Survey and watch crews need to observe roads, crops, coast and power lines for hours at a time from small airstrips, where a manned aircraft is too much and a multicopter lands too soon. They need an unarmed, runway-launched, twin-boom pusher observation aircraft without a pilot. It carries a stabilised camera that looks straight down, comes to the strip in a van and is put together there.

The camera is the crew's own. It weighs 3 kg, measures 150 mm across by 96 mm fore and aft and stands 128 mm high with its lens. It hangs by four M4 threads on 80 x 60 mm, takes 12 V and 15 W, and sends its picture by Ethernet. Heavier cameras will follow.

The maker is a light-aircraft workshop with machining, sheet metal, welding, woodwork, moulding, laminating, printing and painting. Trade suppliers provide engines, castings, electronics and standard parts.

| Need | Target or limit |
|---|---|
| Yearly volume | 30 aircraft |
| Take-off mass | 25 kg at most |
| Payload | 3.5 kg |
| Endurance at 100 km/h, full payload | 3 h at least |
| Manoeuvre load | 3.8 g |
| Sink rate at touchdown | 1.5 m/s |
| Touchdown speed, full load | 85 km/h at most |
| Nose-up attitude in the hardest landing, propeller clear | 7° at least |
| Longest packed unit | 1.8 m |
| Before take-off | stands still at full power without being held |
| Emergency on the ground | propeller stopped from outside, from a place ahead of it; control surfaces stay live |
| Weather | light rain and a wet runway, electronics dry |

## Design

## What the flight asks for

I set the take-off limit at 22 kg, or 216 N. With a lift-to-drag ratio of about 10, drag is 22 N. At 27.8 m/s and 60% propeller efficiency that takes 1.0 kW, plus 0.1 kW for electricity.

- **Turn:** each wing's net lift at 3.8 g is about 260 N, acting 640 mm from its root.
- **Landing:** each main leg absorbs ½ × 11 kg × 1.5² = 12.4 J. I allow 600 N up, with 480 N of spin-up drag.
- **Tail:** 41 N at each boom's end.

## Choosing the layout

| Question | Chosen | Alternative, and why it loses |
|---|---|---|
| Energy | petrol two-stroke | Batteries: 3.3 kWh at 0.2 kWh/kg weighs 16.5 kg |
| Wing | two plug-in panels | One piece is 3.5 m long; the van takes 1.8 m |
| Undercarriage | retracting | Fixed legs show about 0.02 m²; at 470 Pa that adds 9 N and cuts 3.6 h to 2.6 h |
| Tail | inverted V, two moving surfaces | Two fins and a tailplane are three panels to build and join, not two |
| Skins | formed ABS over plywood | Laminate is lighter for its stiffness, but each skin needs lay-up and cure |

The wings and the strip between them give 0.81 m². At a lift coefficient of 1.0 with flaps down, touchdown comes at √(2 × 216 / (1.225 × 0.81)) = 21 m/s, or 75 km/h.

The 432 mm propeller clears the booms by about 78 mm and the runway by 90 mm. Its tip is 353 mm behind the main axles, so it strikes at 14° nose-up. With the legs' 30 mm used up and the tyres squashed by 5 mm, that falls to about 9°.

## Carrying the wing through the body

A 22 mm square 7075 joiner with 1.9 mm walls reaches 200 mm into each side. Root bending is 260 × 0.64 = 166 N m. Over a section modulus of 943 mm³ that gives 176 MPa.

The swept centre tubes meet in the middle, where two 2 mm webs, 54 mm deep, carry the load past the joint. Even with the lift's lever taken in to the inner ribs (208 N m), they see 107 MPa.

One M6 bolt holds each wing. A dowel behind the joiner stops it twisting.

Each 26 x 1 mm boom bends by 41 × 0.722 = 30 N m at its socket's mouth: 63 MPa.

## Legs that land and fold

A main leg slides 30 mm on an oil-damped gas spring. Absorbing 12.4 J over 25 mm needs a mean of 500 N.

The piston is quenched and tempered steel. Drag puts 41 N m on it at the foot of its guide slots, about 520 MPa on 78 mm³. The slots face fore and aft, where this bending is greatest, so aluminium would yield.

Each main retract hangs on two 7075 rails, 12 mm wide and 14 mm deep. The rear one takes 57 N m: 57,000 / 261 = 218 MPa at its tapped hole, and an estimated 270 MPa where it grows shallow.

The same landing would bring 4 mm main fork legs to their yield, with nothing in hand. They are therefore 5 mm thick: flat strip bent and twisted then sees (4/5)² = 64% of that stress. The nose fork is bent from the same sheet.

A self-locking M6 screw moves a nut past the pivot at a height of 19 mm, so 420 N gives 8 N m at mid-travel and twice that at the ends. Down, the leg bears on the ends of the frames' slots and the screw's collar, which spares the gearbox.

| Axis | Needs, about | Drive gives |
|---|---|---|
| Main leg | 1 N m in level flight, 4 N m at 3.8 g | 8 N m |
| Flap | 0.5 N m | 2.5 N m |
| Aileron | 0.4 N m | 2 N m |
| Ruddervator | 0.2 N m | 2 N m |
| Two wheel brakes | 80 N of thrust | 2 × 3 / 0.06 = 100 N |

The surface moments assume 800 Pa (130 km/h) and a hinge coefficient of 0.3. Servo arm and horn are equally long, so the ratio is one.

## Making thirty a year

| Family | Material | Process, and what it asks of the shape |
|---|---|---|
| Body shells, wing skins, top hatch | ABS | vacuum formed and routed; split at the chord plane, open-sided |
| Cowling, covers, control surfaces, tail, tank case | PA12 | powder printed; bosses and ledges in one piece, a way out for powder |
| Frames, wing ribs, spars, decks | plywood | laser cut and sealed; flat, with tenons and half laps |
| Spar tubes, joiners, booms | 7075-T6 | sawn and drilled; constant section |
| Main rails, trunnions, boom roots, main struts | 7075-T6 | milled or turned |
| Body ribs, spar webs, wheel hubs, side frames | 6061-T6 | laser cut, turned or milled; the webs are bent to the wing's sweep |
| Nose strut, pistons | 42CrMo4 | turned, nickel plated |
| Fork legs, tail apex joiner | 5052-H32 | laser cut and bent |
| Heat shield, firewall facing | stainless steel 304 | laser cut; the shield is bent |

Engine, generator, propeller, servos, gear motors, gas springs, brakes, tyres, batteries, radio and fuel bladder are bought.

## Fuel, heat and wiring

The bladder holds 4.2 l and is given at most 3.9 l, or 2.9 kg. It lies in a vented, drained case, mostly ahead of the balance point. Fuel hose and spark-plug lead have separate firewall grommets. A steel shield stands between muffler and nylon.

Wing leads end in a ten-pin connector that mates along the joiner. Tail leads run inside the booms to round plugs that need no clocking. A hood over the nose wheel and a closed well round the main wheels keep spray from the boards.

An outside safety plug on the right stub cuts ignition and retract motors. The servos have their own supply.

## Building it and getting back in

The lower shell takes the main well, spar box, frames, tank, firewall and nose gear before the upper shell closes it. The main retracts, built on the bench, screw in from below. Electronics, camera and batteries go in by hatches, then come engine, booms, tail and wings. The bladder comes out through a 60 mm hand hole and the belly hatch.

## Check against the brief

| Target | Verdict |
|---|---|
| 30 a year | Not shown: no process needs a larger run, but the hours per aircraft must be added up |
| 25 kg | Met: limited to 22 kg; estimated 18.9 kg without fuel, with the 3 kg camera |
| 3.5 kg payload | Met, with fuel held to 2.6 kg: 18.9 + 0.5 + 2.6 = 22 kg |
| 3 h | To be tested: 2.6 kg at 0.73 kg/h (0.65 kg/kWh) gives 3.6 h |
| 3.8 g | To be tested: 176 MPa in the joiner |
| 1.5 m/s sink | To be tested: piston 520 MPa, rail 270 MPa, fork legs at 64% of their yield |
| 85 km/h | To be tested: 75 km/h calculated |
| 7° nose-up | Met: about 9°, and still 7° with 16 mm of tyre squash |
| 1.8 m packed | Met: body with probe and spinner, 1.63 m |
| Camera interface | Met: its four M4 screws pass the deck, over a belly window, and 12 V and Ethernet leads reach it; heavier ones may weigh 3.5 kg |
| Brakes | To be tested: 100 N against 80 N. The main wheels then carry about 160 N and need a grip of 0.5; if a wet runway gives less, the nose wheel needs a brake too |
| Outside stop | Met: the plug lies 0.44 m ahead of the propeller and leaves the servos live |
| Rain and wet runway | To be tested, once the top hatch and the panels on the stubs have seals: under their 0.3 mm gaps lie only bare ledges, which water can pass |

These weak spots stay open:

- The propeller has no guard, so the aircraft must be landed flat until a skid protects it.
- The wheel openings have no doors, which leaves some drag. Doors must follow if the endurance flight falls short.
- The control surfaces have no mass balance, so flutter limits the top speed until tested. Its speed must be worked out first, and weights added if it is near 130 km/h.
- Without the camera the balance point moves about 50 mm aft, almost to the main axles. Ballast must replace it, and has yet to be drawn.
- At first contact, spring and damper together could reach 180 + 450 = 630 N. The 600 N figure relies on the tyre softening that moment. Either the damping comes down to 420 N, or legs and rails must be reckoned for 630 N.

## Hands at the propeller

The engine needs a hand-held starter at the spinner. A short one would put hands beside a bare propeller as it fires, and I don't accept that. The starter that goes with each aircraft therefore has a 700 mm shaft of 20 mm steel tube, with a rubber cup for the spinner. The shaft passes under the tail, so its user kneels behind the tail, with hands about 0.7 m behind the blades. This starter isn't in the model yet.

design.py (build123d, millimetres) builds the pieces and their assembly, and ends with product, the parts list, where each made piece names the folder of its shop programs. Its other words: bodies: what moves as one, the first standing still; joins: how the copies of a body hold; joints: a tree, each at 0 in the pose drawn; stops: copies that meet at the end of a range; loops: pins that close a linkage; couples: gears, screws, belts and cables; cables: drawn only; order: each copy with the way it comes from, and how far; show: about six seconds of the product at work; bends: pressed aside as the other moves; yearly: how many are made in a year; spec: the ratings, loads, sizes and flows of such a product; drives: what moves each axis; tools: tool points with their payload; balances: it walks, flies, swims or balances. Part 1 of 5:

FILE: design.py
"""Twin-boom pusher observation aircraft. x runs toward the left wing, y aft from the nose, z up from the chord plane."""

import math
from bisect import bisect
from functools import cache

from build123d import *


DATUM = 288  # chord plane above the runway
GLUE, PLAY = 0.15, 0.3  # bond line, gap round a cover
SEAM = GLUE / 2  # each shell stops so far short of the chord plane
CUT, KEEP = Mode.SUBTRACT, Mode.INTERSECT

# Body. Control rows of the blended surface: x, leading edge, trailing edge, height, depth, crest shift
BODY_ROWS = [(0, -3, 1200, 105, 78, 2.0), (32, 5, 1190, 104, 77, 2.0), (62, 35, 1150, 96, 72, 1.9), (84, 95, 1108, 83, 64, 1.7),
             (106, 195, 1084, 66, 53, 1.5), (124, 315, 1073, 54, 44, 1.35), (138, 440, 1067, 48, 38, 1.25), (150, 555, 1063, 43, 34, 1.2),
             (172, 625, 1056, 38, 29, 1.15), (215, 682, 1045, 32, 22, 1.1), (262, 730, 1037, 28, 18, 1.05), (300, 765, 1033, 25, 16, 1),
             (335, 768, 1034, 25, 16, 1), (370, 771, 1035, 25, 16, 1)]  # underside
BODY_WALL, ROOT_X, NOSE_Y, TAIL_Y, BAY_X = 1.5, 335, 65, 1100, 80
CAP_STATIONS, CAP_WALL = (1.5, 4, 9, 16, 25, 37, 50, NOSE_Y - PLAY), 2
CAP_SCREWS = [(x, z) for x in (-42, 42) for z in (-12, 17)]
PROBE_D, PROBE_WALL, PROBE_REACH, PROBE_SOCKET, PROBE_HEAD = 10, 1, 295, 60, 62
PITOT_HOSE, STATIC_HOSE, STATIC_D, STATIC_Z = (4, -1.9), (3, 2.9), 1.2, 200  # diameter and x of each hose, static holes
VANE_X, VANE_Y, VANE_Z, VANE_T, VANE_SCREWS = 146, (198, 280), -8, 7, (218, 262)
ANTENNA_X, ANTENNA_Y, ANTENNA_W = (115, 143), 240, 34  # one in each forebody plate
TOP_HATCH, SILL = [(102, 242), (122, 385), (146.5, 612), (28, 685), (-28, 685), (-146.5, 612), (-122, 385), (-102, 242)], 40
TOP_SCREWS, LEDGE_SPLIT = [(-102, 290), (102, 290), (-131, 560), (131, 560), (-22, 675), (22, 675)], 440
FRONT_PANEL = [(104, 804), (102, 748), (165, 709), (243, 758), (240, 793)]
REAR_PANEL = [(107, 878), (242, 866), (242, 910), (180, 940), (107, 946)]
FRONT_PANEL_SCREWS, REAR_PANEL_SCREWS = [(114, 792), (232, 774)], [(117, 934), (231, 877)]
BELLY_HATCH = [(-95, 538), (95, 538), (95, 642), (-95, 642)]
BELLY_SCREWS = [(x, y) for x in (-86, 86) for y in (547, 633)]
BATTERY_HATCH = [(54, 118), (70, 146), (70, 200), (-70, 200), (-70, 146), (-54, 118)]
BATTERY_SCREWS = [(-61, 164), (61, 164)]
LEDGE_OUT, LEDGE_IN, LEDGE_T, BOSS_DEPTH, HATCH_SEAT = 5, 2, 1.6, 3, BODY_WALL + 0.25
FILLER, SAFETY_PLUG, FITTING_D, FILLER_LIFT = (135, 842), (-205, 818), 12, 0.4
MASTER_SWITCH, CHARGE_SOCKET, SWITCH_CASE, BELLY_LIFT = (75, 330), (75, 296), (16, 28, 20), 0.35  # one of each for each pack, beside the nose wheel's well
DRAIN, DRAIN_D, BREATHER_D = (0, 670), 7, 4  # of the fuel bladder's case
BAY_VENTS, BAY_VENT_D = ((-152, 821), (-135, 821)), 4
LINE_R, LINE_DEPTH, LINE_START, STUB_LINE_X, OVAL_AT, OVAL, OVAL_W = 0.75, 0.25, 0.02, 246, (200, 835), (39, 15), 1  # panel lines
TRAILING_LINE, SHOULDER_LINE, CORNER_LINE = ((112, 1011), (282, 998)), ((104, 808), (107, 874)), ((148, 612), (158, 607))
TAPE_T, TAPE_REACH, TAPE_START = 0.5, 10, 76  # glass tape, laid wet behind the shells' seam, so far to each side of it

# Frames and decks, as front and rear face or underside and top
NOSE_FRAME, GEAR_FRAME, CAMERA_FRAME, TANK_FRAME, FIREWALL = (65, 71), (206, 210), (526, 530), (650, 654), (997, 1003)
INNER_RIB, ROOT_RIB, HARD_POINT, WELL_WALL, PLY = (172, 175), (331, 335), (322, 331), (46, 49), 6
RIB_WAYS, RIB_WAY, FIREWALL_WAY = ((716, 15), (876, 11.5), (972, 1.5)), (30, 13), 18  # y and z of the cable ways, and their sizes
BATTERY_DECK, BEARER, SHELF, CAMERA_DECK = (26, 30), (20, 26), (-6, 0), (62, 68)
BATTERY_Y, BATTERY_L, BATTERY_H, MAIN_PACK_W, SERVO_PACK_W, STRAP_W = 160, 70, 56, 56, 38, 20
PACKS_X, PACKS_Z = (MAIN_PACK_W + SERVO_PACK_W) / 2, BATTERY_DECK[0] - BATTERY_H
TRAY_T, TRAY_X, TRAY_Y, DAMPER_H = 1.5, 70, (290, 520), 12
TRAY_Z = BEARER[1] + DAMPER_H
DAMPERS = [(x, y) for x in (-62, 62) for y in (300, 510)]
POWER_BOARD, POWER_Y, POWER_HOLES, STANDOFF_D, STANDOFF_H = (126, 130), 455, (100, 116), 4.2, 8
PILOT_BOARD, PILOT_HOLES, BOARD_T, GEL_MOUNT, DECK_INSERT_D = (62, 92), (52, 82), 1.6, (8, 8), 5
DECK_WAYS, DECK_WAY = ((-64, 73), (64, 73)), 18  # for the camera's leads and the servo feed
PACK_SOCKET = (66, 0)  # x and z, in the gear frame
WELL_R, WELL_T, WELL_FLANGE, LEG_WAY, BAY_WALL_T, REAR_WALL_Y = 64, 1.6, 7, 20, 3, 949  # the main wheels' well, and the walls of their retracts' bays
WELL_ROOF, FORK_ROOM, LEG_ROOF, AXLE_ROOM = 10, (48, 148, 15), 6, (18, 18.5)  # heights over tyre, fork (with its x), leg and axle (with its diameter)
WELL_HOLE_Y, SPARK_CLIP, SPARK_LEAD_D = 943, (-36, 976, 46), 5
HOOD_X, HOOD_Z, HOOD_T, HOOD_FLANGE, HOOD_SCREWS, HOOD_WAY, HOOD_WAY_D = 42, 21, 1, (53, 1.5), (49, (232, 505)), (392, -8), 8
IGNITION, IGNITION_AT = (40, 62, 22), (-150, 765)
# Sockets on the boards: x, y, turn
POWER_SOCKETS = {"radio": (-34, -58, 0), "air data": (-17, -58, 0), "steering": (10, -58, 0), "servo thermistor": (22, -58, 0),
                 "camera": (-38, 58, 0), "loom": (-24, 58, 0), "servo battery": (56, -46, 90), "servo feed": (56, -31, 270),
                 "generator": (56, -16, 90), "nose retract": (56, 3, 90), "left retract": (56, 28, 90), "left brake": (56, 46, 90),
                 "main battery": (-56, -42, 270), "safety plug": (-56, -6, 270), "ignition": (-56, 10, 270), "right retract": (-56, 28, 270), "right brake": (-56, 46, 270)}
PILOT_SOCKETS = {"loom": (-24, -24, 90), "right wing": (-24, -1, 90), "right tail": (-24, 15, 90), "tacho": (-24, 28, 90),
                 "throttle": (-16, 39, 0), "left wing": (0, 39, 0), "left tail": (16, 39, 0), "servo feed": (22, 20, 270), "satellite receiver": (25, -30, 90)}
CAMERA, CAMERA_Y, CAMERA_SCREWS, WINDOW_D, WINDOW_T, WINDOW_Z = (150, 96, 114), 590, (80, 60), 70, 2, -73
TANK_SECTIONS = [(56, -66), (97, -48), (97, 56), (50, 86)], [(54, -58), (97, -39), (97, 46), (48, 81)]
SADDLE_SECTIONS = [(74, 22), (74, 56), (40, 77)], [(72, 22), (72, 47), (38, 66)]
TANK_Y, SADDLE_END, TANK_WALL, BLADDER_T, BUNG_D, BUNG_Z, HAND_HOLE, HAND_HOLE_Z = (656, 804), 925, 1.6, 0.4, 24, 46, 60, -8
TANK_SCREWS = [(-65, -25), (65, -25), (-45, 48), (45, 48)]
LOOM_X, LOOM_Z = 100, 8  # cable holes of the frames

# Wings. Rows in the wing's own frame: x, leading edge, trailing edge, height, depth, crest shift
WING_SPAN, WING_Y, DIHEDRAL, ROOT_GAP, WING_WALL = 1408, 768, 2, 1, 1
WING_ROWS = (0, 0, 266, 25, 16, 1), (WING_SPAN, 130, 316, 15.5, 9.5, 1)
FRONT_SPAR_AT, REAR_SPAR_AT, COVE_AT, HINGE_AT = 0.12, 0.70, 0.737, 0.76  # shares of the chord
FRONT_SPAR_T, MAIN_SPAR_T, REAR_SPAR_T, RIB_T, LAP_Z, MAIN_LAP_Z = 3, 6, 4, 3, 3, 9
RIBS = (60, 200, 360, 510, 660, 820, 990, 1160, 1320)
HINGE_RIBS = RIBS[::2]
# A stringer halves each skin panel behind the main spar; the lower one stops at the servo bays
STRINGER_AT, STRINGER, RIB_NOSE, WING_TAPE_END = 0.545, (4, 4), 11, 0.03
CUFF_W, CUFF_T, WING_LINES_AT, TIP_LINE_X = 30, 1, (0.27, 0.47), 1324
# The satellite receiver and its compass lie in the left wing, far from motors, steel legs and heavy currents
RECEIVER, RECEIVER_X, RECEIVER_Z, RECEIVER_BAY, RECEIVER_SCREWS, SPAR_WAY_X, SPAR_WAY_D = (34, 28, 11), 1090, -9, (72, 36), (-28, 28), 1014, 7
SPAR_Y, SPAR_Z, SPAR_SWEEP, SPAR_TUBE, TUBE_WALL, WING_TUBE_START, WING_TUBE_L = 80, 4, 4.3, 25, 1.3, 1.5, 900
JOINER, JOINER_WALL, JOINER_DEPTH, JOINER_BOLT, PLUG_L, PLUG_SIDE = 22, 1.9, 200, 180, 30, 18
CENTRE_TUBE, WEB_T, WEB_R, WEB_END, WEB_BOLTS = (-333, -2), 2, 6, -12, (-314, -218)
DOWEL_Y, DOWEL_Z, DOWEL_D, DOWEL_L, DOWEL_OUT = 214, 2, 8, 30, 13
CONNECTOR, CONNECTOR_Y, CONNECTOR_Z = (16, 9), 113, 10
HINGE_D, HINGE_FIT, END_GAP, SURFACE_WALL, SURFACE_END = 3, 0.05, 1.5, 1, 8
ROD_POINT, ROD_GUIDE = 1.2, (7, 4.5)  # the chamfer that points a hinge rod's ends; outside and bore of its guide tube
FLAP_ARM_X, AILERON_ARM_X = 258, 712
TIP_ROWS = [(-4, 2, 1.5, -2, 0, 2), (3, 2, 4, -8, 0, 10), (18, 2, 6, -12, 2, 18), (45, 2, 7, -14, 3, 24), (85, 2, 7, -13, 4, 29), (125, 2, 6.5, -10, 5, 31),
            (160, 2, 5.5, -7, 6, 30), (184, 2, 4.5, -4, 7, 26), (195, 2, 2, 4, 10, 17)]  # as for the cowling
TIP_CURL, TIP_T, TIP_SCREWS = 0.014, 7.5, ((40, 3), (104, 3))

# Booms and tail
BOOM_X, BOOM_Y, BOOM_Z, BOOM_RISE, BOOM_L, BOOM_D, BOOM_WALL = 305, 1010, 14, 9.5, 786, 26, 1
SLEEVE_L, BOOM_BOLT, BOOM_PLUG_D, BOOM_PLUG_L, LAND_BORE, LAND_L = 80, 55, 18, 12, 13, 16
FAIRING_ROWS = [(878, 5, 14, 9), (900, 14, 12, 15), (940, 21, 8, 21), (985, 23, 9, 20), (1020, 20, 16, 18), (1050, 18, 21, 17.5), (1072, 17, 24.5, 17), (1092, 15.5, 28, 15.5)]
KEEL_W, KEEL_Y, NOTCH_Y = 34, (1008, 1028), 945
# A boom's root, along the boom from its end: a socket, and a tongue that is screwed through the hard point to the stub rib
ROOT_D, ROOT_Z, ROOT_WAY, TONGUE_D, TONGUE_X, TONGUE_END, TONGUE_SCREWS = 29.5, (-18, 64), 6, 25, (3.5, 11), -58, (-52, -25)
TANG_Y, TANG_SCREWS, CHEEK_Y, CHEEK_TOP, SUNK_HEAD = (897, 974), ((905, 10), (925, 9.5)), 951, 8.5, 9.2
POD_ROWS = [(1706, 15.5, 130.5), (1745, 17, 137), (1785, 19, 142), (1850, 18.5, 143), (1940, 14, 142), (2000, 9.5, 142), (2036, 6, 142)]
POD_Z, TAIL_SLOPE, APEX_Y, TAIL_WALL, TAIL_HINGE_AT = 142, 42, 1752, 1.2, 0.76
TAIL_SPAN = BOOM_X / math.cos(math.radians(TAIL_SLOPE))
TAIL_ROWS = (0, 0, 190, 11.5, 11.5, 1), (TAIL_SPAN, 13, 270, 14.5, 14.5, 1)
RUDDERVATOR, TAIL_ARM_X, TAIL_RIBS, ROD_STOP_X = (48, 384), 270, (140, 228, 345), 16
APEX_T, APEX_R, APEX_ARM, APEX_CHORD, APEX_SCREWS = 3, 3, 36, (30, 100), ((26, 42), (26, 88))

# Servos: case length, width, height, shaft from the end, hole pitch, hole offsets across, arm
STANDARD, SLIM = (40, 20, 36, 10, 48, (-5, 5), 22), (35, 15, 31, 8, 42, (0,), 20)
CASE_TOP, LUG_Z, EYE_T, EYE_L, EYE_PIN, SERVO_AT, SERVO_PILOT = -6, (-17.5, -15), 4, 15, 4, 0.535, 2.4

# Undercarriage. A retract's own frame: the leg hangs along -Z and folds toward +X
MAIN_X, MAIN_Y, NOSE_GEAR_Y, MAIN_R, NOSE_R = 283, 914, 268, 60, 50
FORK_T, FORK_IN, FORK_W, FORK_R, TYRE_GAP, FORK_SCREWS, BRAKE_SCREWS = 5, 20, 32, 5, 6, ((-7, -7), (7, -7), (-7, 7), (7, 7)), 11
CROWN_Z, CROWN_T = -144, 5  # the piston's flange
LEG, NOSE_LEG = (r + TYRE_GAP + FORK_T - CROWN_Z for r in (MAIN_R, NOSE_R))
MAIN_PIVOT_Z, NOSE_PIVOT_Z = LEG + MAIN_R - DATUM, NOSE_LEG + NOSE_R - DATUM
CRANK, NUT_PIN, EAR_L, EAR_W, EAR_GAP, EAR_FLOOR = 19, 5, 29.5, 18, 10.4, 11
NUT_SLOT, SLOT_FLOOR = NUT_PIN + 0.1, CRANK - 3
# A landing's 600 N, with 480 N of drag 227 under the rails, bend a rear rail by 57 N m: 220 MPa at its tapped hole, 270 at its shallow end
RAIL_DEPTH, RAIL_FILLET, RAIL_BELLY = 14, 6, (190, 235, 313.5, 320)  # x where a main rail starts to deepen, is deepest, and is shallow again
FRAME_X, FRAME_IN, FRAME_T, FLANGE_Z, FLANGE_Y, FRAME_TOP = (-36, 44), 12.5, 4, (5, 9), 30, 27
RAIL_BOLTS, RAIL_BOLT_Y, RAIL_IN, SPACER_X, BLOCK_X, BLOCK_SCREWS = (-28, 36), 25, 19, -31, (30, 44), (33.5, 40.5)
MOTOR_D, MOTOR_L, MOTOR_SCREWS, SPACER_D = 16, 56, ((-4.6, -4.6), (4.6, 4.6)), 8
SPINDLE_END, THRUST_D, THRUST_T, WASHER_T = -25, 8.6, 3, 1  # a lowered leg bears outward on the ends of the frames' slots, and inward on the lead screw's collar
END_SWITCH, MAGNET = (50, 11, 2), (3, 1)
TRUNNION_X, TRUNNION_W, TRUNNION_END, SOCKET_D, SOCKET_DEPTH, STRUT_SCREWS = (-15, 11.5), 23, -36, 18, 25, (-17, -29)
# A landing at 1.5 m/s brings 12.4 J to each main leg. With two thirds of the weight still on the wings, the spring takes it in 22 to 27 of its stroke, at under 600 N
STRUT_END, STROKE, GUIDE_PIN_D, GUIDE_PIN_Z, PISTON_D, PISTON_TOP = -106, 30, 4, -58, 13, -44
STRUT_D, COLLAR_D, COLLAR_END, STRUT_BORE, STRUT_HOLE, GUIDE_D, GUIDE_L = 18, 20, -62, 13.5, 4.1, 15, 10
GAS_SPRING_D, GAS_SPRING_L, GAS_ROD_D, GAS_FOOT, GAS_EYE, BUMP_RING = 10, 52, 6, (13, 1.5), (8, 5), (20, 5)
STEER_PLAY = 0.1  # as turned; pressing closes the bush by 0.026 and the nickel takes 0.016, which leaves 0.06 to run
BRAKE_D = 50
STEER_BORE, STEER_FLANGE, KEEPER_D, KEEPER_Z, BRACKET_T = 16, (22, 1), 17, (-44, -40), 5
AXLE_HOLE, FORK_WINDOW, FORK_WINDOWS = 6.1, 12, (19, 37)  # the windows lie so far under the fork's foot
SEAT_Z = CROWN_Z + CROWN_T
STEER_X, STEER_Z, STEER_ARM_T, FLAT_Y = -33, -73, 8, -8.5
STEER_FLAT = STEER_Z + 1.5, STEER_Z + STEER_ARM_T - 1.5
HUB_HOLES, HUB_PCD, HUB_HOLE_D, HUB_WEB, HUB_SHOULDER = 5, 34, 10, 8, 2

# Power unit
SHAFT_Z, UPPER_MOUNT, LOWER_MOUNT, ENGINE_SQUARE, FACING_T, BOBBIN_L, PLATE_T, ENGINE_SPACER_L = 18, (43, 39), (40, -27), 56, 0.5, 20, 4, 25
PLATE_Y = FIREWALL[1] + FACING_T + BOBBIN_L
ENGINE_Y = PLATE_Y + PLATE_T + ENGINE_SPACER_L
CYLINDER_Y, STATOR_Y, FLANGE_FACE_Y, ROTOR_WEB, STATOR_PCD = 1092, 1183, 1215, 3, 50
THROTTLE_X, THROTTLE_Z, THROTTLE_SERVO_Z, EXHAUST_Y, EXHAUST_Z = -62, 30, -18, 1098, 34
THROTTLE_Y = PLATE_Y + PLATE_T - LUG_Z[0]
CAN_X, CAN_Z, TAIL_PIPE_L, LOCK_WASHER_T = 54, 22, 18, 1.8
SHIELD_X, SHIELD_Y, SHIELD_T, SHIELD_R, SHIELD_WEB, SHIELD_WING, SHIELD_ANGLE = 74, (1050, 1146), 0.5, 1, 18, 18, 45
SHIELD_SCREWS, SHIELD_NOTCH = (1073, 1135), 22
PROP_Y, PROP_HUB_T, PROP_PCD, PROP_R, PROP_PITCH, BLADES, PROP_WASHER_T = 1256, 20, 29, 216, 254, 3, 3
BLADE_ROWS = [(16, 20, 15), (40, 22, 10), (70, 33, 6.5), (105, 39, 5), (145, 37, 3.8), (185, 26, 2.6), (PROP_R, 9, 1.4)]  # radius, chord, thickness
SPINNER_Y, SPINNER_WALL, BACKPLATE_R, BACKPLATE_HOLE, PILOT_BORE, PROP_HOLE = 1247, 2, 41, 14, 10.05, 4.3
SPINNER_ROWS = [(44, 0), (42.5, 12), (37, 35), (28, 58), (17, 77), (8, 86), (0, 88)]

# Cowling. Rows: y, middle x, half width, bottom, widest line, top
COWL_ROWS = [(985, 0, 90, -62, 14, 60), (1020, 0, 100, -64, 15, 70), (1060, 0, 101, -63, 17, 77), (1105, 0, 95, -59, 18, 79),
             (1160, 0, 80, -50, 18, 76), (1210, 0, 60, -37, 18, 69), (1244, 0, 46, -28, 18, 64)]
SCOOP_ROWS = [(975, 0, 54, 20, 72, 121), (1040, 0, 55, 20, 72, 121), (1100, 0, 53, 20, 70, 118), (1155, 0, 48, 20, 64, 107), (1205, 0, 39, 20, 54, 86), (1238, 0, 24, 20, 42, 60)]
INLET_ROWS = [(979, 75, 17, 28, 49, 71), (1045, 71, 18, 34, 55, 75), (1105, 59, 15, 43, 59, 75), (1150, 42, 7, 47, 54, 61)]
SCOOP_SLOT = (25, 1112), (32, 3)  # middle, length and width
COWL_WALL, SPLITTER_Z, COWL_SCREWS, DIVIDER_L = 1.8, 82, ((92, 1022), (58, 1197)), 25
BAFFLE, BAFFLE_Z = ((55, 996), (37, 1056)), 62  # walls that lead the scoop's air into the cylinder's fins


# ---------------------------------------------------------------- features

def block(x0, x1, y0, y1, z0, z1, mode=Mode.ADD):
    """A box between its faces."""
    with Locations(((x0 + x1) / 2, (y0 + y1) / 2, (z0 + z1) / 2)):
        Box(abs(x1 - x0), abs(y1 - y0), abs(z1 - z0), mode=mode)


def rod(d, start, end, mode=Mode.ADD):
    """A cylinder between two points."""
    way = Vector(end) - Vector(start)
    with Locations(Plane(start, z_dir=way)):
        Cylinder(d / 2, way.length, align=(Align.CENTER, Align.CENTER, Align.MIN), mode=mode)


def post(d, z0, z1, mode=Mode.ADD):
    rod(d, (0, 0, z0), (0, 0, z1), mode)


def turned(profile, mode=Mode.ADD):
    """A profile of (radius, z), revolved about Z."""
    add(Solid.revolve(Face(Wire.make_polygon([(r, 0, z) for r, z in profile])), 360, Axis.Z), mode=mode)


def outline(corners, radius=0, grow=0):
    """A polygon with round corners, grown or shrunk all round."""
    if sum(a[0] * b[1] - a[1] * b[0] for a, b in zip(corners, corners[1:] + corners[:1])) < 0:
        corners = corners[::-1]
    with BuildSketch() as sketch:
        Polygon(*corners, align=None)
        if grow:
            offset(amount=grow, kind=Kind.INTERSECTION)
        if radius:
            fillet(sketch.vertices(), radius + grow)
    return sketch.sketch


def prism(sketch, z0, z1, mode=Mode.ADD, plane=Plane.XY):
    """A sketch extruded between two offsets of a plane."""
    add([Solid.extrude(plane.offset(z0) * face, plane.z_dir * (z1 - z0)) for face in sketch.faces()], mode=mode)


def across(sketch, y0, y1, mode=Mode.ADD):
    """A sketch in x and z, extruded along y."""
    prism(sketch, -y1, -y0, mode, Plane.XZ)


def along(sketch, x0, x1, mode=Mode.ADD):
    """A sketch in y and z, extruded along x."""
    prism(sketch, x0, x1, mode, Plane.YZ)


def window(x0, x1, y0, y1, radius=0):
    return outline([(x0, y0), (x1, y0), (x1, y1), (x0, y1)], radius)


def mirrored(half):
    """A half outline, completed about x = 0."""
    return half + flipped(half[::-1])


def flipped(points):
    return [(-x, *rest) for x, *rest in points]


def grid(width, length, x=0, y=0):
    return [(x + i * width / 2, y + j * length / 2) for i in (-1, 1) for j in (-1, 1)]


def circle_of(count, pitch, start=0):
    return [(pitch / 2 * math.cos(a), pitch / 2 * math.sin(a)) for a in (math.radians(start + 360 * k / count) for k in range(count))]


def sided(part, side):
    """The piece for the left side (1), or its mirror image for the right (-1)."""
    return part if side > 0 else mirror(part, Plane.YZ)


def solve(rising, low, high):
    """Where a rising function passes zero."""
    for _ in range(36):
        middle = (low + high) / 2
        low, high = (middle, high) if rising(middle) < 0 else (low, middle)
    return high


# ---------------------------------------------------------------- aerofoil surfaces

class Skin:
    """A surface of aerofoils along x. side is 1 above the chord plane and -1 below; a runs from the leading edge (0) to the trailing edge (1)."""

    def __init__(self, row, stations):
        self.row, self.stations = row, stations

    def chord(self, x, share):
        lead, trail = self.row(x)[1:3]
        return lead + share * (trail - lead)

    def outside(self, x, a, side):
        top, bottom, crest = self.row(x)[3:]
        s = a * a / (a * a + crest * (1 - a * a))
        thickness = 2.969 * math.sqrt(s) - 1.26 * s - 3.516 * s**2 + 2.843 * s**3 - 1.036 * s**4  # NACA four-digit form
        return x, self.chord(x, a * a), side * (math.copysign(1, a) * (top if side > 0 else bottom) * thickness + 0.4 * s)

    def normal(self, x, a, side):
        u, v = ([q - p for p, q in zip(self.outside(x - dx, a - da, side), self.outside(x + dx, a + da, side))] for dx, da in ((0.05, 0), (0, 0.001)))
        n = (u[1] * v[2] - u[2] * v[1], u[2] * v[0] - u[0] * v[2], u[0] * v[1] - u[1] * v[0])
        return [side * c / math.hypot(*n) for c in n]

    def point(self, x, a, side, depth=0):
        return tuple(p - depth * n for p, n in zip(self.outside(x, a, side), self.normal(x, a, side)))

    def place(self, x, y):
        lead, trail = self.row(x)[1:3]
        return math.sqrt(max(y - lead, 0) / (trail - lead))

    def height(self, x, y, side, depth=0):
        """z of the surface that lies depth inside the skin."""
        u, v = x, y
        for _ in range(8 if depth else 0):
            n = self.normal(u, self.place(u, v), side)
            u, v = x + depth * n[0], y + depth * n[1]
        return self.point(u, self.place(u, v), side, depth)[2]

    def least(self, spots, side, depth):
        return side * min(side * self.height(x, y, side, depth) for x, y in spots)

    def seat(self, x, y, side, depth=0):
        """A place on the skin, its Z pointing out."""
        a = self.place(x, y)
        return Plane(self.point(x, a, side, depth), z_dir=self.normal(x, a, side)).location

    def curve(self, x, places, side, depth, flat):
        points = [self.point(x, a, side, depth) for a in places]
        return Edge.make_spline([(x if flat else p[0], *p[1:]) for p in points], parameters=list(range(len(points))))

    @cache
    def half(self, side, depth=0, past=0):
        """All that lies under one side's surface, down to well beyond the chord plane."""
        first, *middle, last = self.stations
        wires, floor = [], -side * (60 + past)
        for x in (first - past, *middle, last + past):
            edge = self.curve(x, [k / 20 for k in range(-1, 22)], side, depth, x not in middle)
            a, b = edge @ 0, edge @ 1
            wires.append(Wire([edge, *Wire.make_polygon([b, (b.X, b.Y, floor), (a.X, a.Y, floor), a], close=False).edges()]))
        return Solid.make_loft(wires)

    def layer(self, corners, side, outer, inner, margin=12):
        """The layer between two depths, a little larger than the corners."""
        x0, x1 = min(x for x, _ in corners) - margin, max(x for x, _ in corners) + margin
        places = [self.place(x + i * margin, y + j * margin) for x, y in corners for i in (-0.7, 0.7) for j in (-0.7, 0.7)]
        places = [min(places) + (max(places) - min(places)) * k / 9 for k in range(10)]
        wires, steps = [], 12 if x1 - x0 < 200 else 24
        for k in range(steps + 1):
            a, b = (self.curve(x0 + (x1 - x0) * k / steps, places, side, depth, k in (0, steps)) for depth in (outer, inner))
            wires.append(Wire([a, Edge.make_line(a @ 1, b @ 1), b, Edge.make_line(b @ 0, a @ 0)]))
        return Solid.make_loft(wires)

    def whole(self, x0, x1, depth=0, end=1.0):
        """Both sides in one solid, from the leading edge to a share of the chord."""
        wires = []
        for x in (x0, x1):
            points = [self.point(x, math.sqrt(end) * abs(k) / 16, 1 if k > 0 else -1, depth) for k in range(-16, 17)]
            edge = Edge.make_spline([(x, *p[1:]) for p in points], parameters=list(range(33)))
            wires.append(Wire([edge, Edge.make_line(edge @ 1, edge @ 0)]))
        return Solid.make_loft(wires, ruled=True)

    def nose(self, xs, end, outer, inner):
        """The layer between two depths round the leading edge; end gives how far it reaches at x on each side."""
        wires = []
        for x in xs:
            runs = [[self.point(x, end(x, side) * k / 6, side, depth) for side in (-1, 1) for k in (range(6, 0, -1) if side < 0 else range(7))] for depth in (outer, inner)]
            a, b = (Edge.make_spline([(x if x in (xs[0], xs[-1]) else p[0], *p[1:]) for p in run], parameters=list(range(13))) for run in runs)
            wires.append(Wire([a, Edge.make_line(a @ 1, b @ 1), b, Edge.make_line(b @ 0, a @ 0)]))
        return Solid.make_loft(wires)

    def chordwise_line(self, x):
        """The centre line of a panel line's round, from near the leading edge to beyond the trailing edge."""
        first = math.sqrt(LINE_START)
        return self.curve(x, [first + (1.003 - first) * k / 20 for k in range(21)], 1, LINE_DEPTH - LINE_R, False)

    def line_between(self, start, end):
        """The centre line of a panel line's round that is straight in plan."""
        spots = [[a + (b - a) * k / 16 for a, b in zip(start, end)] for k in range(17)]
        return Edge.make_spline([self.point(x, self.place(x, y), 1, LINE_DEPTH - LINE_R) for x, y in spots])

    def between(self, upper, lower):
        top, bottom = Edge.make_spline(upper), Edge.make_spline(lower)
        return Face(Wire([bottom, Edge.make_line(lower[-1], upper[-1]), top, Edge.make_line(upper[0], lower[0])]))

    def rib(self, faces, y0, y1, depth):
        """A rib's outline in y and z, which both its faces keep inside the skin."""
        ys = [y0 + (y1 - y0) * (k / 22) ** 1.8 for k in range(23)]
        return self.between(*([(y, self.least([(x, y) for x in faces], side, depth)) for y in ys] for side in (1, -1)))

    def hoop(self, faces, depth, limit=None, steps=20):
        """A frame's outline in x and z, all round or out to a limit."""
        z = lambda x, side: self.least([(x, y) for y in faces], side, depth)
        if limit:
            xs = [limit * k / steps for k in range(-steps, steps + 1)]
            return self.between(*([(x, z(x, side)) for x in xs] for side in (1, -1)))
        width = solve(lambda x: 0.05 + z(x, -1), 0, ROOT_X)
        xs = [width * math.sin(math.pi / 2 * k / steps) for k in range(1 - steps, steps)]
        return Face(Wire([Edge.make_spline([(width, 0), *((x, z(x, 1)) for x in xs[::-1]), (-width, 0), *((x, z(x, -1)) for x in xs)], periodic=True)]))

    def hinge(self, x, share):
        """A point of a hinge line, and half the thickness there."""
        top, bottom = (self.outside(x, math.sqrt(share), side) for side in (1, -1))
        return Vector(x, top[1], (top[2] + bottom[2]) / 2), (top[2] - bottom[2]) / 2

    def hinge_frame(self, x, share):
        """X along the hinge, Y aft, Z up."""
        at = self.hinge(x, share)[0]
        way = (self.hinge(x + 1, share)[0] - at).normalized()
        return Plane(at, x_dir=way, z_dir=way.cross(Vector(0, 1, 0))).location


def body_control(u):
    """The cubic B-spline of the body's rows."""
    k = min(int(u), len(BODY_ROWS) - 3)
    t = u - k
    rows = [BODY_ROWS[i] if i >= 0 else (-BODY_ROWS[1][0], *BODY_ROWS[1][1:]) for i in range(k - 1, k + 3)]
    weights = ((1 - t) ** 3, 3 * t**3 - 6 * t**2 + 4, -3 * t**3 + 3 * t**2 + 3 * t + 1, t**3)
    return [sum(w * r for w, r in zip(weights, column)) / 6 for column in zip(*rows)]


BODY_TABLE = [body_control(k / 400) for k in range(400 * len(BODY_ROWS) - 400)]


def body_row(x):
    k = min(bisect(BODY_TABLE, abs(x), key=lambda row: row[0]), len(BODY_TABLE) - 1)
    a, b = BODY_TABLE[k - 1], BODY_TABLE[k]
    return [p + (q - p) * (abs(x) - a[0]) / (b[0] - a[0]) for p, q in zip(a, b)]


def tapered(root, tip):
    return lambda x: [a + (b - a) * x / tip[0] for a, b in zip(root, tip)]


BODY_STEPS = 2 * len(BODY_ROWS) - 3
BODY = Skin(body_row, [math.copysign(body_control(abs(k) / 2)[0], k) for k in range(-BODY_STEPS, BODY_STEPS + 1)])
WING = Skin(tapered(*WING_ROWS), [0, WING_SPAN])
TAIL = Skin(tapered(*TAIL_ROWS), [0, TAIL_SPAN])
IN_BODY, IN_WING = BODY_WALL + GLUE, WING_WALL + GLUE
UNDER_LEDGE = IN_BODY + LEDGE_T + 0.5


def pod(rows, wall=0, fullness=2.0, ends=(0, 0), seam=-81, curl=0):
    """A loft along y through rows (y, middle x, half width, bottom, widest line, top); with a wall, the room inside. curl turns its top toward +x."""
    wires = []
    for k, (y, x, half, bottom, mid, top) in enumerate(rows):
        y += ends[0] * (k == 0) + ends[1] * (k == len(rows) - 1)
        power = 2 / (2 + (fullness - 2) * min(1, 2 - 2 * k / (len(rows) - 1)))
        bent = lambda v: math.copysign(abs(v) ** power, v)
        points = [(x + (half - wall) * bent(u), y, mid + ((top - mid if v > 0 else mid - bottom) - wall) * bent(v)) for u, v in circle_of(20, 2, seam)]
        wires.append(Wire([Edge.make_spline([(u + curl * max(w, 0) ** 2, v, w) for u, v, w in points], periodic=True)]))
    return Solid.make_loft(wires)


# ---------------------------------------------------------------- frames of reference

def frame(at, z, x=None):
    return Plane(at, x_dir=x, z_dir=z).location


def spot(place, *point):
    return (place * Pos(*(point or (0, 0, 0)))).position


def way(place, *vector):
    return spot(place, *(vector or (0, 0, 1))) - spot(place)


def opposite(place, plane="x"):
    """The place on the right side for a piece that is symmetric about its own x, y or z = 0."""
    flip = lambda v: Vector(-v.X, v.Y, v.Z)
    return frame(flip(spot(place)), flip(way(place)) * (-1 if plane == "z" else 1), flip(way(place, 1, 0, 0)) * (-1 if plane == "x" else 1))


def both(*places, plane="x"):
    """All the left places, then all the right ones."""
    return [*places, *(opposite(p, plane) for p in places)]


AFT, FORE, DOWN, UP, LEFT = (0, 1, 0), (0, -1, 0), (0, 0, -1), (0, 0, 1), (1, 0, 0)
FLIP = Rot(180, 0, 0)
AIR = Pos(0, 0, DATUM)
ON_WING = Pos(ROOT_X + ROOT_GAP, WING_Y, 0) * Rot(0, -DIHEDRAL, 0)
ON_SPAR = Pos(spot(ON_WING, 0, SPAR_Y, SPAR_Z)) * Rot(0, 0, SPAR_SWEEP) * Rot(0, -DIHEDRAL, 0)
ON_TAIL = Pos(0, APEX_Y, POD_Z + BOOM_X * math.tan(math.radians(TAIL_SLOPE))) * Rot(0, TAIL_SLOPE, 0)
ON_BOOM = Pos(BOOM_X, BOOM_Y, BOOM_Z) * Rot(BOOM_RISE - 90, 0, 0)  # Z along the boom, Y down
ON_SHAFT = Pos(0, 0, SHAFT_Z) * Rot(-90, 0, 0) * Rot(0, 0, -90)  # Z aft, X up
ON_DOWEL = Pos(spot(ON_WING, 0, DOWEL_Y, DOWEL_Z)) * Location((0, 0, 0), ON_SPAR.orientation)
ON_PLUG = Pos(spot(ON_WING, 0, CONNECTOR_Y, CONNECTOR_Z)) * Location((0, 0, 0), ON_SPAR.orientation)  # the root connector mates along the joiner
GEARS = {"left": Pos(MAIN_X, MAIN_Y, MAIN_PIVOT_Z) * Rot(0, 0, 180), "right": Pos(-MAIN_X, MAIN_Y, MAIN_PIVOT_Z),
         "nose": Pos(0, NOSE_GEAR_Y, NOSE_PIVOT_Z) * Rot(0, 0, 90)}
LEGS = [place * Rot(0, 0, 0 if name == "nose" else 90) for name, place in GEARS.items()]  # Y along the axle
AXLES = [leg * Pos(0, 0, -length) for leg, length in zip(LEGS, (LEG, LEG, NOSE_LEG))]
WHEELS = [axle * Rot(-90, 0, 0) for axle in AXLES]  # Z along the axle, Y down


def crossing(line, x):
    """Where the X axis of a frame passes the plane at x."""
    return spot(line) + way(line, 1, 0, 0) * ((x - spot(line).X) / way(line, 1, 0, 0).X)


class Link:
    """A servo, a pushrod and a horn as long as the servo's arm. at: Z on the driven axis, Y along the arms, z = 0 on their faces."""

    def __init__(self, at, x, y, turn, size):
        self.at, self.size, arm = at, size, size[-1]
        self.output = at * Pos(x, y, 0)
        self.case = self.output * Rot(0, 0, turn)
        self.length = math.hypot(x, y)
        self.pins = [self.output * Pos(0, arm, 0), at * Pos(0, arm, 0)]
        heading = math.degrees(math.atan2(y, x))
        self.eyes = [pin * Pos(0, 0, 0.1 + EYE_T / 2) * Rot(0, 0, heading + t) for pin, t in zip(self.pins, (90, -90))]
        self.jam_nuts = [eye * frame((0, EYE_L, 0), AFT, LEFT) for eye in self.eyes]
        self.rod_l = round(self.length) - 14
        self.rod = self.eyes[0] * Pos(0, (self.length - self.rod_l) / 2, 0) * Rot(90, 0, 0)
        self.pin_screws = [pin * Pos(0, 0, EYE_T + 0.2) for pin in self.pins]
        self.screws = [self.case * Pos(u, v, LUG_Z[1]) for u, v in servo_holes(size)]


def servo_holes(size):
    length, _, _, shaft, pitch, offsets, _ = size
    return [(u, length / 2 - shaft + k * pitch / 2) for k in (-1, 1) for u in offsets]


def surface_link(skin, x, share, size):
    """The link under a flap, aileron or ruddervator, with its servo midway between the spars."""
    hinge = skin.hinge_frame(x, share)
    middle = spot(hinge.inverse(), *skin.hinge(x + 24, SERVO_AT)[0])
    return Link(hinge * frame((0, 0, 0), (-1, 0, 0), AFT), round(middle.Y - size[0] / 2 + size[3]), -round(middle.Z, 1), -90, size)


FLAP_LINK = surface_link(WING, FLAP_ARM_X, HINGE_AT, STANDARD)
AILERON_LINK = surface_link(WING, AILERON_ARM_X, HINGE_AT, SLIM)
TAIL_LINK = surface_link(TAIL, TAIL_ARM_X, TAIL_HINGE_AT, SLIM)
STEER_LINK = Link(frame((0, 0, STEER_Z), DOWN, (-1, 0, 0)), -STEER_X, 0, 0, STANDARD)
THROTTLE_LINK = Link(frame((THROTTLE_X, THROTTLE_Y, THROTTLE_Z), AFT, UP), THROTTLE_SERVO_Z - THROTTLE_Z, 0, -90, SLIM)


def servo_bay(link):
    """The corners of the opening that a servo goes in by, and its tray's screws."""
    length, _, height, shaft, pitch, _, _ = link.size
    middle, half, back = length / 2 - shaft, pitch / 2 + 7, CASE_TOP - height
    flat = lambda points: [tuple(spot(link.case, 0, middle + v, z))[:2] for v, z in points]
    return flat([(-half, 22), (half, 22), (half, back - 20), (-half, back - 20)]), flat([(0, 14), (9 - half, back - 12), (half - 9, back - 12)])


# ---------------------------------------------------------------- standard parts

def screw_body(d, length, head, key, floor):
    with BuildPart() as part:
        turned([(0, -length), (0.38 * d, -length), (d / 2, 0.12 * d - length), *head, (0, head[-1][1])])
        with BuildSketch(Plane.XY.offset(floor)):
            RegularPolygon(key / 2, 6, major_radius=False)
        extrude(amount=d, mode=CUT)
    return part.part


def button_screw(d, length):
    r, h, key = {3: (2.85, 1.65, 2), 4: (3.8, 2.2, 2.5), 5: (4.75, 2.75, 3), 6: (5.25, 3.3, 4)}[d]
    return screw_body(d, length, [(d / 2, 0), (r, 0), (r, 0.15 * h), (0.88 * r, 0.45 * h), (0.5 * r, h)], key, 0.35 * h)


def cap_screw(d, length):
    r, key = {2: (1.9, 1.5), 3: (2.75, 2.5), 4: (3.5, 3), 5: (4.25, 4)}[d]
    return screw_body(d, length, [(d / 2, 0), (r, 0), (r, 0.9 * d), (r - 0.1 * d, d)], key, 0.45 * d)


def sunk_screw(length, d=3):
    return screw_body(d, length, [(d / 2, -0.62 * d), (1.12 * d, 0)], {3: 2, 4: 2.5}[d], -0.43 * d)


def set_screw(d, length):
    return screw_body(d, length, [(d / 2, 0)], d / 2, -d / 2)


def pointed_screw(d, length, head):
    with BuildPart() as part:
        turned([(0, -length), (0.1 * d, -length), (d / 2, d - length), *head, (0, head[-1][1])])
        with Locations((0, 0, head[-1][1])):
            for turn in (0, 90):
                Box(0.9 * d, 0.2 * d, 0.6 * d, rotation=(0, 0, turn), mode=CUT)
    return part.part


def tapping_screw(d, length):
    return pointed_screw(d, length, [(d / 2, 0), (0.95 * d, 0), (0.95 * d, 0.48 * d), (0.62 * d, 0.83 * d)])


def wood_screw(d, length):
    return pointed_screw(d, length, [(d / 2, -d / 2), (d, 0)])


def ring(outer, bore, z0, z1):
    with BuildPart() as part:
        post(outer, z0, z1)
        post(bore, z0, z1, CUT)
    return part.part


def washer(d):
    outer, bore, thick = {3: (7, 3.2, 0.5), 4: (9, 4.3, 0.8), 5: (10, 5.3, 1)}[d]
    return ring(outer, bore, 0, thick)


def locknut(d):
    flats, body, high = {3: (5.5, 2.4, 4), 4: (7, 3.2, 5), 5: (8, 4.7, 6.2)}[d]
    with BuildPart() as part:
        with BuildSketch():
            RegularPolygon(flats / 2, 6, major_radius=False)
        extrude(amount=body)
        post(0.9 * flats, body, high)
        post(d, 0, high, CUT)
    return part.part


def thin_nut(d):
    flats, high = {3: (5.5, 1.5), 12: (18, 6)}[d]
    with BuildPart() as part:
        with BuildSketch():
            RegularPolygon(flats / 2, 6, major_radius=False)
            Circle(d / 2, mode=CUT)
        extrude(amount=high)
    return part.part


def dowel(d, z0, z1):
    with BuildPart() as part:
        post(d, z0, z1)
        chamfer(part.edges().filter_by(GeomType.CIRCLE), d / 10)
    return part.part


def insert_hole(z=0):
    """The seat of an M3 heat-set insert whose top is at z."""
    post(4, z - 4, z, CUT)
    post(3.4, z - 6.5, z, CUT)


def countersink(z=0, head=6.8):
    turned([(0, z - 20), (1.7, z - 20), (1.7, z - 1.66), (head / 2, z + head / 2 - 3.36), (head / 2, z + 3), (0, z + 3)], CUT)


# ---------------------------------------------------------------- covers

def cover(skin, side, corners, screws, wall):
    """A flush cover with a boss under each countersunk screw."""
    add(skin.layer(corners, side, 0, wall))
    prism(outline(corners, 6, -PLAY), -150, 150, KEEP)
    with Locations([skin.seat(x, y, side) for x, y in screws]):
        post(8.4, -BOSS_DEPTH, -wall / 2)
        countersink(-0.2)


def ledge_bosses(skin, side, screws, wall, seat=BOSS_DEPTH):
    """A pad and an insert's seat under each screw."""
    top = wall + GLUE + 0.3
    with Locations([skin.seat(x, y, side) for x, y in screws]):
        post(17, -top - LEDGE_T - 0.1, -top - 0.2)
        post(12, -seat - 1.5, -top - 0.3)
        post(8.4, -seat - 6, -top - 0.3)
        if seat > top:
            post(9, -seat, 1, CUT)
        else:
            post(8.4, -seat - 1, -seat)
        insert_hole(-seat)


def make_ledge(skin, side, corners, screws, wall):
    """The frame that is bonded behind an opening and carries its cover."""
    with BuildPart() as part:
        add(skin.layer(corners, side, wall + GLUE, wall + GLUE + LEDGE_T))
        prism(outline(corners, 6, LEDGE_OUT), -150, 150, KEEP)
        prism(outline(corners, 6, -LEDGE_IN), -150, 150, CUT)
        ledge_bosses(skin, side, screws, wall)
    return part.part


def make_panel(corners, screws, side):
    with BuildPart() as part:
        cover(BODY, 1, corners, screws, BODY_WALL)
    return sided(part.part, side)


def make_front_panel(side):
    return make_panel(FRONT_PANEL, FRONT_PANEL_SCREWS, side)


def make_rear_panel(side):
    return make_panel(REAR_PANEL, REAR_PANEL_SCREWS, side)


def make_front_panel_ledge(side):
    return sided(make_ledge(BODY, 1, FRONT_PANEL, FRONT_PANEL_SCREWS, BODY_WALL), side)


def make_rear_panel_ledge(side):
    return sided(make_ledge(BODY, 1, REAR_PANEL, REAR_PANEL_SCREWS, BODY_WALL), side)


def make_top_hatch():
    with BuildPart() as part:
        prism(outline(TOP_HATCH, 6, -PLAY), SILL, 150)
        add(BODY.half(1), mode=KEEP)
        add(BODY.half(1, BODY_WALL, 1), mode=CUT)
        with Locations([BODY.seat(x, y, 1) for x, y in TOP_SCREWS]):
            post(3.4, -5, 5, CUT)
    return part.part


def make_top_ledge(end):
    """The front (-1) or rear (1) half of the top hatch's frame."""
    with BuildPart() as part:
        prism(outline(TOP_HATCH, 6, 3), SILL - 10, 150)
        prism(outline(TOP_HATCH, 6, -5), 0, 150, CUT)
        block(-200, 200, LEDGE_SPLIT + end * PLAY, LEDGE_SPLIT + end * 300, 0, 150, KEEP)
        add(BODY.half(1, IN_BODY, 1), mode=KEEP)
        add(BODY.half(1, IN_BODY + LEDGE_T, 1), mode=CUT)
        ledge_bosses(BODY, 1, [(x, y) for x, y in TOP_SCREWS if (y - LEDGE_SPLIT) * end > 0], BODY_WALL, HATCH_SEAT)
    return part.part


def make_belly_hatch():
    with BuildPart() as part:
        cover(BODY, -1, BELLY_HATCH, BELLY_SCREWS, BODY_WALL)
        with Locations((0, CAMERA_Y)):
            post(WINDOW_D + 6, WINDOW_Z - 5, WINDOW_Z + WINDOW_T)
            post(WINDOW_D - 8, -100, 0, CUT)
            post(WINDOW_D + 0.3, WINDOW_Z, 0, CUT)
    return part.part


def make_belly_ledge():
    return make_ledge(BODY, -1, BELLY_HATCH, BELLY_SCREWS, BODY_WALL)


def make_battery_hatch():
    with BuildPart() as part:
        cover(BODY, -1, BATTERY_HATCH, BATTERY_SCREWS, BODY_WALL)
    return part.part


def make_battery_ledge():
    return make_ledge(BODY, -1, BATTERY_HATCH, BATTERY_SCREWS, BODY_WALL)


def make_window():
    with BuildPart() as part:
        post(WINDOW_D, 0, WINDOW_T)
    return part.part

# ---------------------------------------------------------------- body shells

def vane_seats(ys=VANE_SCREWS):
    """Where the screws or the lead of the left forebody plate pass the lower shell."""
    return [BODY.seat(solve(lambda x: BODY.height(x, y, -1) - VANE_Z, 0, ROOT_X), y, -1) for y in ys]


def belly_seats(x, y):
    """A place on the left of the belly and its twin on the right, with Y fore and aft."""
    seat = BODY.seat(x, y, -1)
    return both(frame(spot(seat), way(seat), Vector(AFT).cross(way(seat))))


def wheel_room(grow=0):
    """The plan of the main wheels' well. Between the wheels it is open toward the rear, for a hand."""
    x, r = MAIN_X - LEG, WELL_R + grow
    with BuildSketch() as sketch:
        with Locations((-x, MAIN_Y), (x, MAIN_Y)):
            Circle(r)
        add(window(-x, x, MAIN_Y - LEG_WAY - grow, MAIN_Y + r))
    return sketch.sketch


def shell_openings(side):
    """What the router cuts out of a shell."""
    openings = [window(-BAY_X, BAY_X, FIREWALL[1], TAIL_Y + 20, 4)]
    if side > 0:
        openings += [outline(c, 6) for c in (TOP_HATCH, FRONT_PANEL, REAR_PANEL, flipped(FRONT_PANEL), flipped(REAR_PANEL))]
        notch = KEEL_W / 2 + PLAY
        return openings + [window(x - notch, x + notch, NOTCH_Y, TAIL_Y - 40, 4) for x in (-BOOM_X, BOOM_X)]
    with BuildSketch() as well:
        add(wheel_room())
        add(window(-MAIN_X, MAIN_X, MAIN_Y - LEG_WAY, MAIN_Y + LEG_WAY))
        for k in (-1, 1):
            add(window(k * (MAIN_X - FRAME_X[1] - 3), k * (MAIN_X - FRAME_X[0] + 3), MAIN_Y - FLANGE_Y - 3, MAIN_Y + FLANGE_Y + 3, 4))
    nose_well = outline(mirrored([(44, GEAR_FRAME[1] + 5), (44, 350), (38, 375), (38, CAMERA_FRAME[0] - 2)]), 8)
    return openings + [well.sketch, nose_well, outline(BELLY_HATCH, 6), outline(BATTERY_HATCH, 6)]


def shell_holes(side):
    """What is drilled in a shell: place and diameter."""
    x, y = COWL_SCREWS[0]
    holes = [(frame((k * x, y, BODY.height(x, y, side)), (0, 0, side)), 5) for k in (-1, 1)]
    if side > 0:
        return holes + [(BODY.seat(*at, 1), FITTING_D + 0.2) for at in (FILLER, SAFETY_PLUG)] + [(BODY.seat(*at, 1), BAY_VENT_D) for at in BAY_VENTS]
    holes += [(seat, 2.6) for seat in both(*vane_seats())] + [(seat, 5) for seat in both(*vane_seats([ANTENNA_Y]))]
    holes += [(seat, FITTING_D + 0.2) for at in (MASTER_SWITCH, CHARGE_SOCKET) for seat in belly_seats(*at)]
    return holes + [(frame((*DRAIN, BODY.height(*DRAIN, -1)), DOWN), DRAIN_D + 1)]


def panel_line(path):
    start = Plane(path @ 0, x_dir=(path % 0).cross(Vector(UP)).cross(path % 0), z_dir=path % 0)
    add(Solid.sweep(start * Face(Wire.make_circle(LINE_R)), Wire([path])), mode=CUT)


def body_lines():
    """The upper shell's panel lines: across each stub, along its trailing edge, between its panels, and from the top hatch's corners."""
    (x0, y0), (x1, y1) = TRAILING_LINE
    on_line = lambda x: (x, y0 + (y1 - y0) * (x - x0) / (x1 - x0))
    runs = [((x0, y0), on_line(STUB_LINE_X - 3 * LINE_R)), (on_line(STUB_LINE_X + 3 * LINE_R), (x1, y1)), SHOULDER_LINE, CORNER_LINE]
    return [BODY.chordwise_line(x) for x in (-STUB_LINE_X, STUB_LINE_X)] + [BODY.line_between(*ends) for run in runs for ends in (run, flipped(run))]


def oval_line():
    """The groove between the left shoulder panels."""
    with BuildSketch() as slot:
        with Locations(OVAL_AT):
            SlotOverall(*(size + OVAL_W for size in OVAL))
            SlotOverall(*(size - OVAL_W for size in OVAL), mode=CUT)
    with BuildPart() as groove:
        add(BODY.layer(grid(*OVAL, *OVAL_AT), 1, -1, LINE_DEPTH))
        prism(slot.sketch, 0, 150, KEEP)
    return groove.part


def make_body_shell(side):
    with BuildPart() as part:
        add(BODY.half(side))
        block(-ROOT_X, ROOT_X, NOSE_Y, TAIL_Y, side * SEAM, side * 150, KEEP)
        add(BODY.half(side, BODY_WALL, 1), mode=CUT)
        if side > 0:
            add(oval_line(), mode=CUT)
            for path in body_lines():
                panel_line(path)
        for opening in shell_openings(side):
            prism(opening, -150, 150, CUT)
        for seat, d in shell_holes(side):
            with Locations(seat):
                post(d, -6, 6, CUT)
    return part.part


def make_body_tape(side):
    """Laps both shells, from the nose frame to the stub rib."""
    reach = lambda x, face: solve(lambda a: face * BODY.outside(x, a, face)[2] - TAPE_REACH, 0, 0.5)
    with BuildPart() as part:
        add(BODY.nose([body_control(k / 4)[0] for k in range(6, 4 * len(BODY_ROWS) - 5)], reach, IN_BODY, IN_BODY + TAPE_T))
        block(0, ROOT_RIB[0] - 2, TAPE_START, WING_Y + 50, -50, 50, KEEP)
        with Locations(vane_seats((*VANE_SCREWS, ANTENNA_Y))):
            post(8, -6, 0, CUT)
    return sided(part.part, side)


def make_nose_cap():
    def skin(stations, depth):
        return Solid.make_loft([Plane.XZ.offset(-y) * BODY.hoop([y], depth, steps=8).outer_wire() for y in stations])

    end = CAP_STATIONS[-1]
    with BuildPart() as part:
        add(skin(CAP_STATIONS, 0))
        add(skin((*CAP_STATIONS[1:-1], end + 1), CAP_WALL), mode=CUT)
        rod(PROBE_D + 6, (0, CAP_STATIONS[0] + 1, 0), (0, end, 0))
        across(BODY.hoop([end - 3], 1), end - 3, end)
        for side in (-1, 1):
            across(window(side * 12, side * 32, -22, 28, 6), end - 3, end, CUT)
        with Locations([frame((x, NOSE_Y, z), AFT) for x, z in CAP_SCREWS]):
            post(9, -9, 0)
            insert_hole()
        rod(PROBE_D + 0.2, (0, 0, 0), (0, PROBE_SOCKET, 0), CUT)
        for d, x in (PITOT_HOSE, STATIC_HOSE):
            rod(d + 0.1, (x, PROBE_SOCKET, 0), (x, NOSE_Y, 0), CUT)  # the hoses are sealed in
    return part.part


PROBE_HEAD_OUTSIDE = [(5.5, PROBE_HEAD), (8.5, PROBE_HEAD - 6), (8.5, 3), (6.5, 0)]
PROBE_LAP, PITOT_D, PITOT_BORE, PITOT_Z = 20, 3, PITOT_HOSE[0] + 0.1, 34
PROBE_L = PROBE_SOCKET + PROBE_REACH - PROBE_HEAD + PROBE_LAP


def make_probe_tube():
    """The pitot hose runs through it to the head; the room round that hose is the static chamber."""
    with BuildPart() as part:
        add(ring(PROBE_D, PROBE_D - 2 * PROBE_WALL, 0, PROBE_L))
        bores(STATIC_D, [(0, STATIC_Z)], -PROBE_D, PROBE_D)
    return part.part


def make_probe_head():
    with BuildPart() as part:
        turned([(0, PROBE_HEAD), *PROBE_HEAD_OUTSIDE, (0, 0)])
        post(PROBE_D + 0.1, 0, PROBE_LAP, CUT)
        post(PITOT_BORE, 0, PITOT_Z, CUT)
        post(PITOT_D, 0, PROBE_HEAD, CUT)
    return part.part


def make_vane(side):
    """A forebody plate, with a pocket for its antenna."""
    with BuildPart() as part:
        block(80, VANE_X, *VANE_Y, VANE_Z - VANE_T / 2, VANE_Z + VANE_T / 2)
        fillet(part.edges().filter_by(Axis.X), VANE_T / 2 - 0.5)
        add(BODY.half(-1, -0.1), mode=CUT)
        with Locations(vane_seats()):
            post(1.8, -1, 7, CUT)
        with Locations((0, ANTENNA_Y, VANE_Z)):
            block(80, ANTENNA_X[1] + GLUE, -ANTENNA_W / 2 - 0.3, ANTENNA_W / 2 + 0.3, -0.8, 0.8, CUT)
            rod(3, (80, 0, 0), (ANTENNA_X[0], 0, 0), CUT)
    return sided(part.part, side)


def make_antenna():
    with BuildPart() as part:
        block(*ANTENNA_X, -ANTENNA_W / 2, ANTENNA_W / 2, -0.5, 0.5)
    return part.part


def make_fitting():
    """The fuel filler, the safety plug or a charge socket: a flange on the skin, and M12 x 1 for a nut behind it."""
    with BuildPart() as part:
        turned([(0, -14), (FITTING_D / 2, -14), (FITTING_D / 2, 0), (8, 0), (8, 1), (5, 1.4), (4.5, 2.8), (0, 2.8)])
    return part.part


def make_master_switch():
    """Its shoulder, at z = 0, lies behind the skin; M12 x 1 for a nut outside."""
    width, length, height = SWITCH_CASE
    with BuildPart() as part:
        prism(window(-width / 2, width / 2, -length / 2, length / 2, 2), -height, -2)
        turned([(0, -2), (7.5, -2), (7.5, 0), (FITTING_D / 2, 0), (FITTING_D / 2, 10), (2, 10), (2, 13), (3.5, 14), (3.5, 20), (0, 20)])
    return part.part


# ---------------------------------------------------------------- frames, ribs and decks

def bores(d, spots, y0, y1):
    for x, z in spots:
        rod(d, (x, y0, z), (x, y1, z), CUT)


def mortises(faces, *tenons, hands=(-1, 1)):
    """A frame's slots for the tenons (x0, x1, z0, z1) of rails and decks, and their mirror images."""
    for x0, x1, z0, z1 in tenons:
        for side in hands:
            block(side * (x0 - 0.1), side * (x1 + 0.1), *faces, z0 - 0.1, z1 + 0.1, CUT)


def tenon(size, faces, z0, z1):
    block(*size[:2], *faces, z0, z1)


RAIL_Z, NOSE_RAIL_Z = MAIN_PIVOT_Z + FLANGE_Z[1], NOSE_PIVOT_Z + FLANGE_Z[1]
MAIN_RAIL_Y = RAIL_IN, 2 * RAIL_BOLT_Y - RAIL_IN
RAIL_TENON, BEARER_TENON = (40, 56, NOSE_RAIL_Z, NOSE_RAIL_Z + PLY), (DAMPERS[-1][0] - 7, DAMPERS[-1][0] + 7, *BEARER)
BATTERY_TENON, CAMERA_TENON, SHELF_TENON = (-30, 30, *BATTERY_DECK), (-30, 30, *CAMERA_DECK), (-150, -115, *SHELF)


def relief(faces, half, depth=UNDER_LEDGE):
    """A frame's edge, set back under a hatch's ledge."""
    edge = [(x, BODY.least([(x, y) for y in faces], 1, depth)) for x in (half * math.sin(math.pi * k / 48) for k in range(-24, 25))]
    across(outline(edge + [(half, 150), (-half, 150)]), *faces, CUT)


def tape_notches(faces):
    """A frame's edges, set back where the seam's tape passes."""
    half = TAPE_REACH + 1
    x = solve(lambda x: half + BODY.least([(x, y) for y in faces], -1, IN_BODY + TAPE_T + 0.5), 0, ROOT_X)
    for side in (-1, 1):
        block(side * round(x, 1), side * ROOT_X, *faces, -half, half, CUT)


def make_nose_frame():
    with BuildPart() as part:
        across(BODY.hoop(NOSE_FRAME, IN_BODY), *NOSE_FRAME)
        across(window(-32, 32, -20, 26, 10), *NOSE_FRAME, CUT)
        bores(3.4, CAP_SCREWS, *NOSE_FRAME)
    return part.part


def make_gear_frame():
    with BuildPart() as part:
        across(BODY.hoop(GEAR_FRAME, IN_BODY), *GEAR_FRAME)
        across(window(-44, 44, 36, 62, 8), *GEAR_FRAME, CUT)
        tape_notches(GEAR_FRAME)
        mortises(GEAR_FRAME, RAIL_TENON, BEARER_TENON, BATTERY_TENON, [at + k * size / 2 for at, size in zip(PACK_SOCKET, CONNECTOR) for k in (-1, 1)])
    return part.part


def make_camera_frame():
    with BuildPart() as part:
        across(BODY.hoop(CAMERA_FRAME, IN_BODY), *CAMERA_FRAME)
        relief(CAMERA_FRAME, 143.5, IN_BODY + LEDGE_T + GLUE)
        across(window(-48, 48, HOOD_Z + 5, 54, 10), *CAMERA_FRAME, CUT)
        bores(DECK_WAY, DECK_WAYS, *CAMERA_FRAME)
        tape_notches(CAMERA_FRAME)
        bores(48, [(-LOOM_X, LOOM_Z), (LOOM_X, LOOM_Z)], *CAMERA_FRAME)
        loom = PILOT_SOCKETS["loom"][0]
        across(window(loom - 8, loom + 8, 86, 120, 6), *CAMERA_FRAME, CUT)
        mortises(CAMERA_FRAME, RAIL_TENON, BEARER_TENON, CAMERA_TENON)
    return part.part


def make_tank_frame():
    with BuildPart() as part:
        across(BODY.hoop(TANK_FRAME, IN_BODY, steps=30), *TANK_FRAME)
        relief(TANK_FRAME, 97)
        across(window(-50, 50, -50, 36, 14), *TANK_FRAME, CUT)
        for side in (-1, 1):
            across(window(side * 99, side * 152, 4, 26, 4), *TANK_FRAME, CUT)
        bores(3.4, TANK_SCREWS, *TANK_FRAME)
        tape_notches(TANK_FRAME)
        mortises(TANK_FRAME, CAMERA_TENON)
        mortises(TANK_FRAME, SHELF_TENON, hands=(1,))
    return part.part
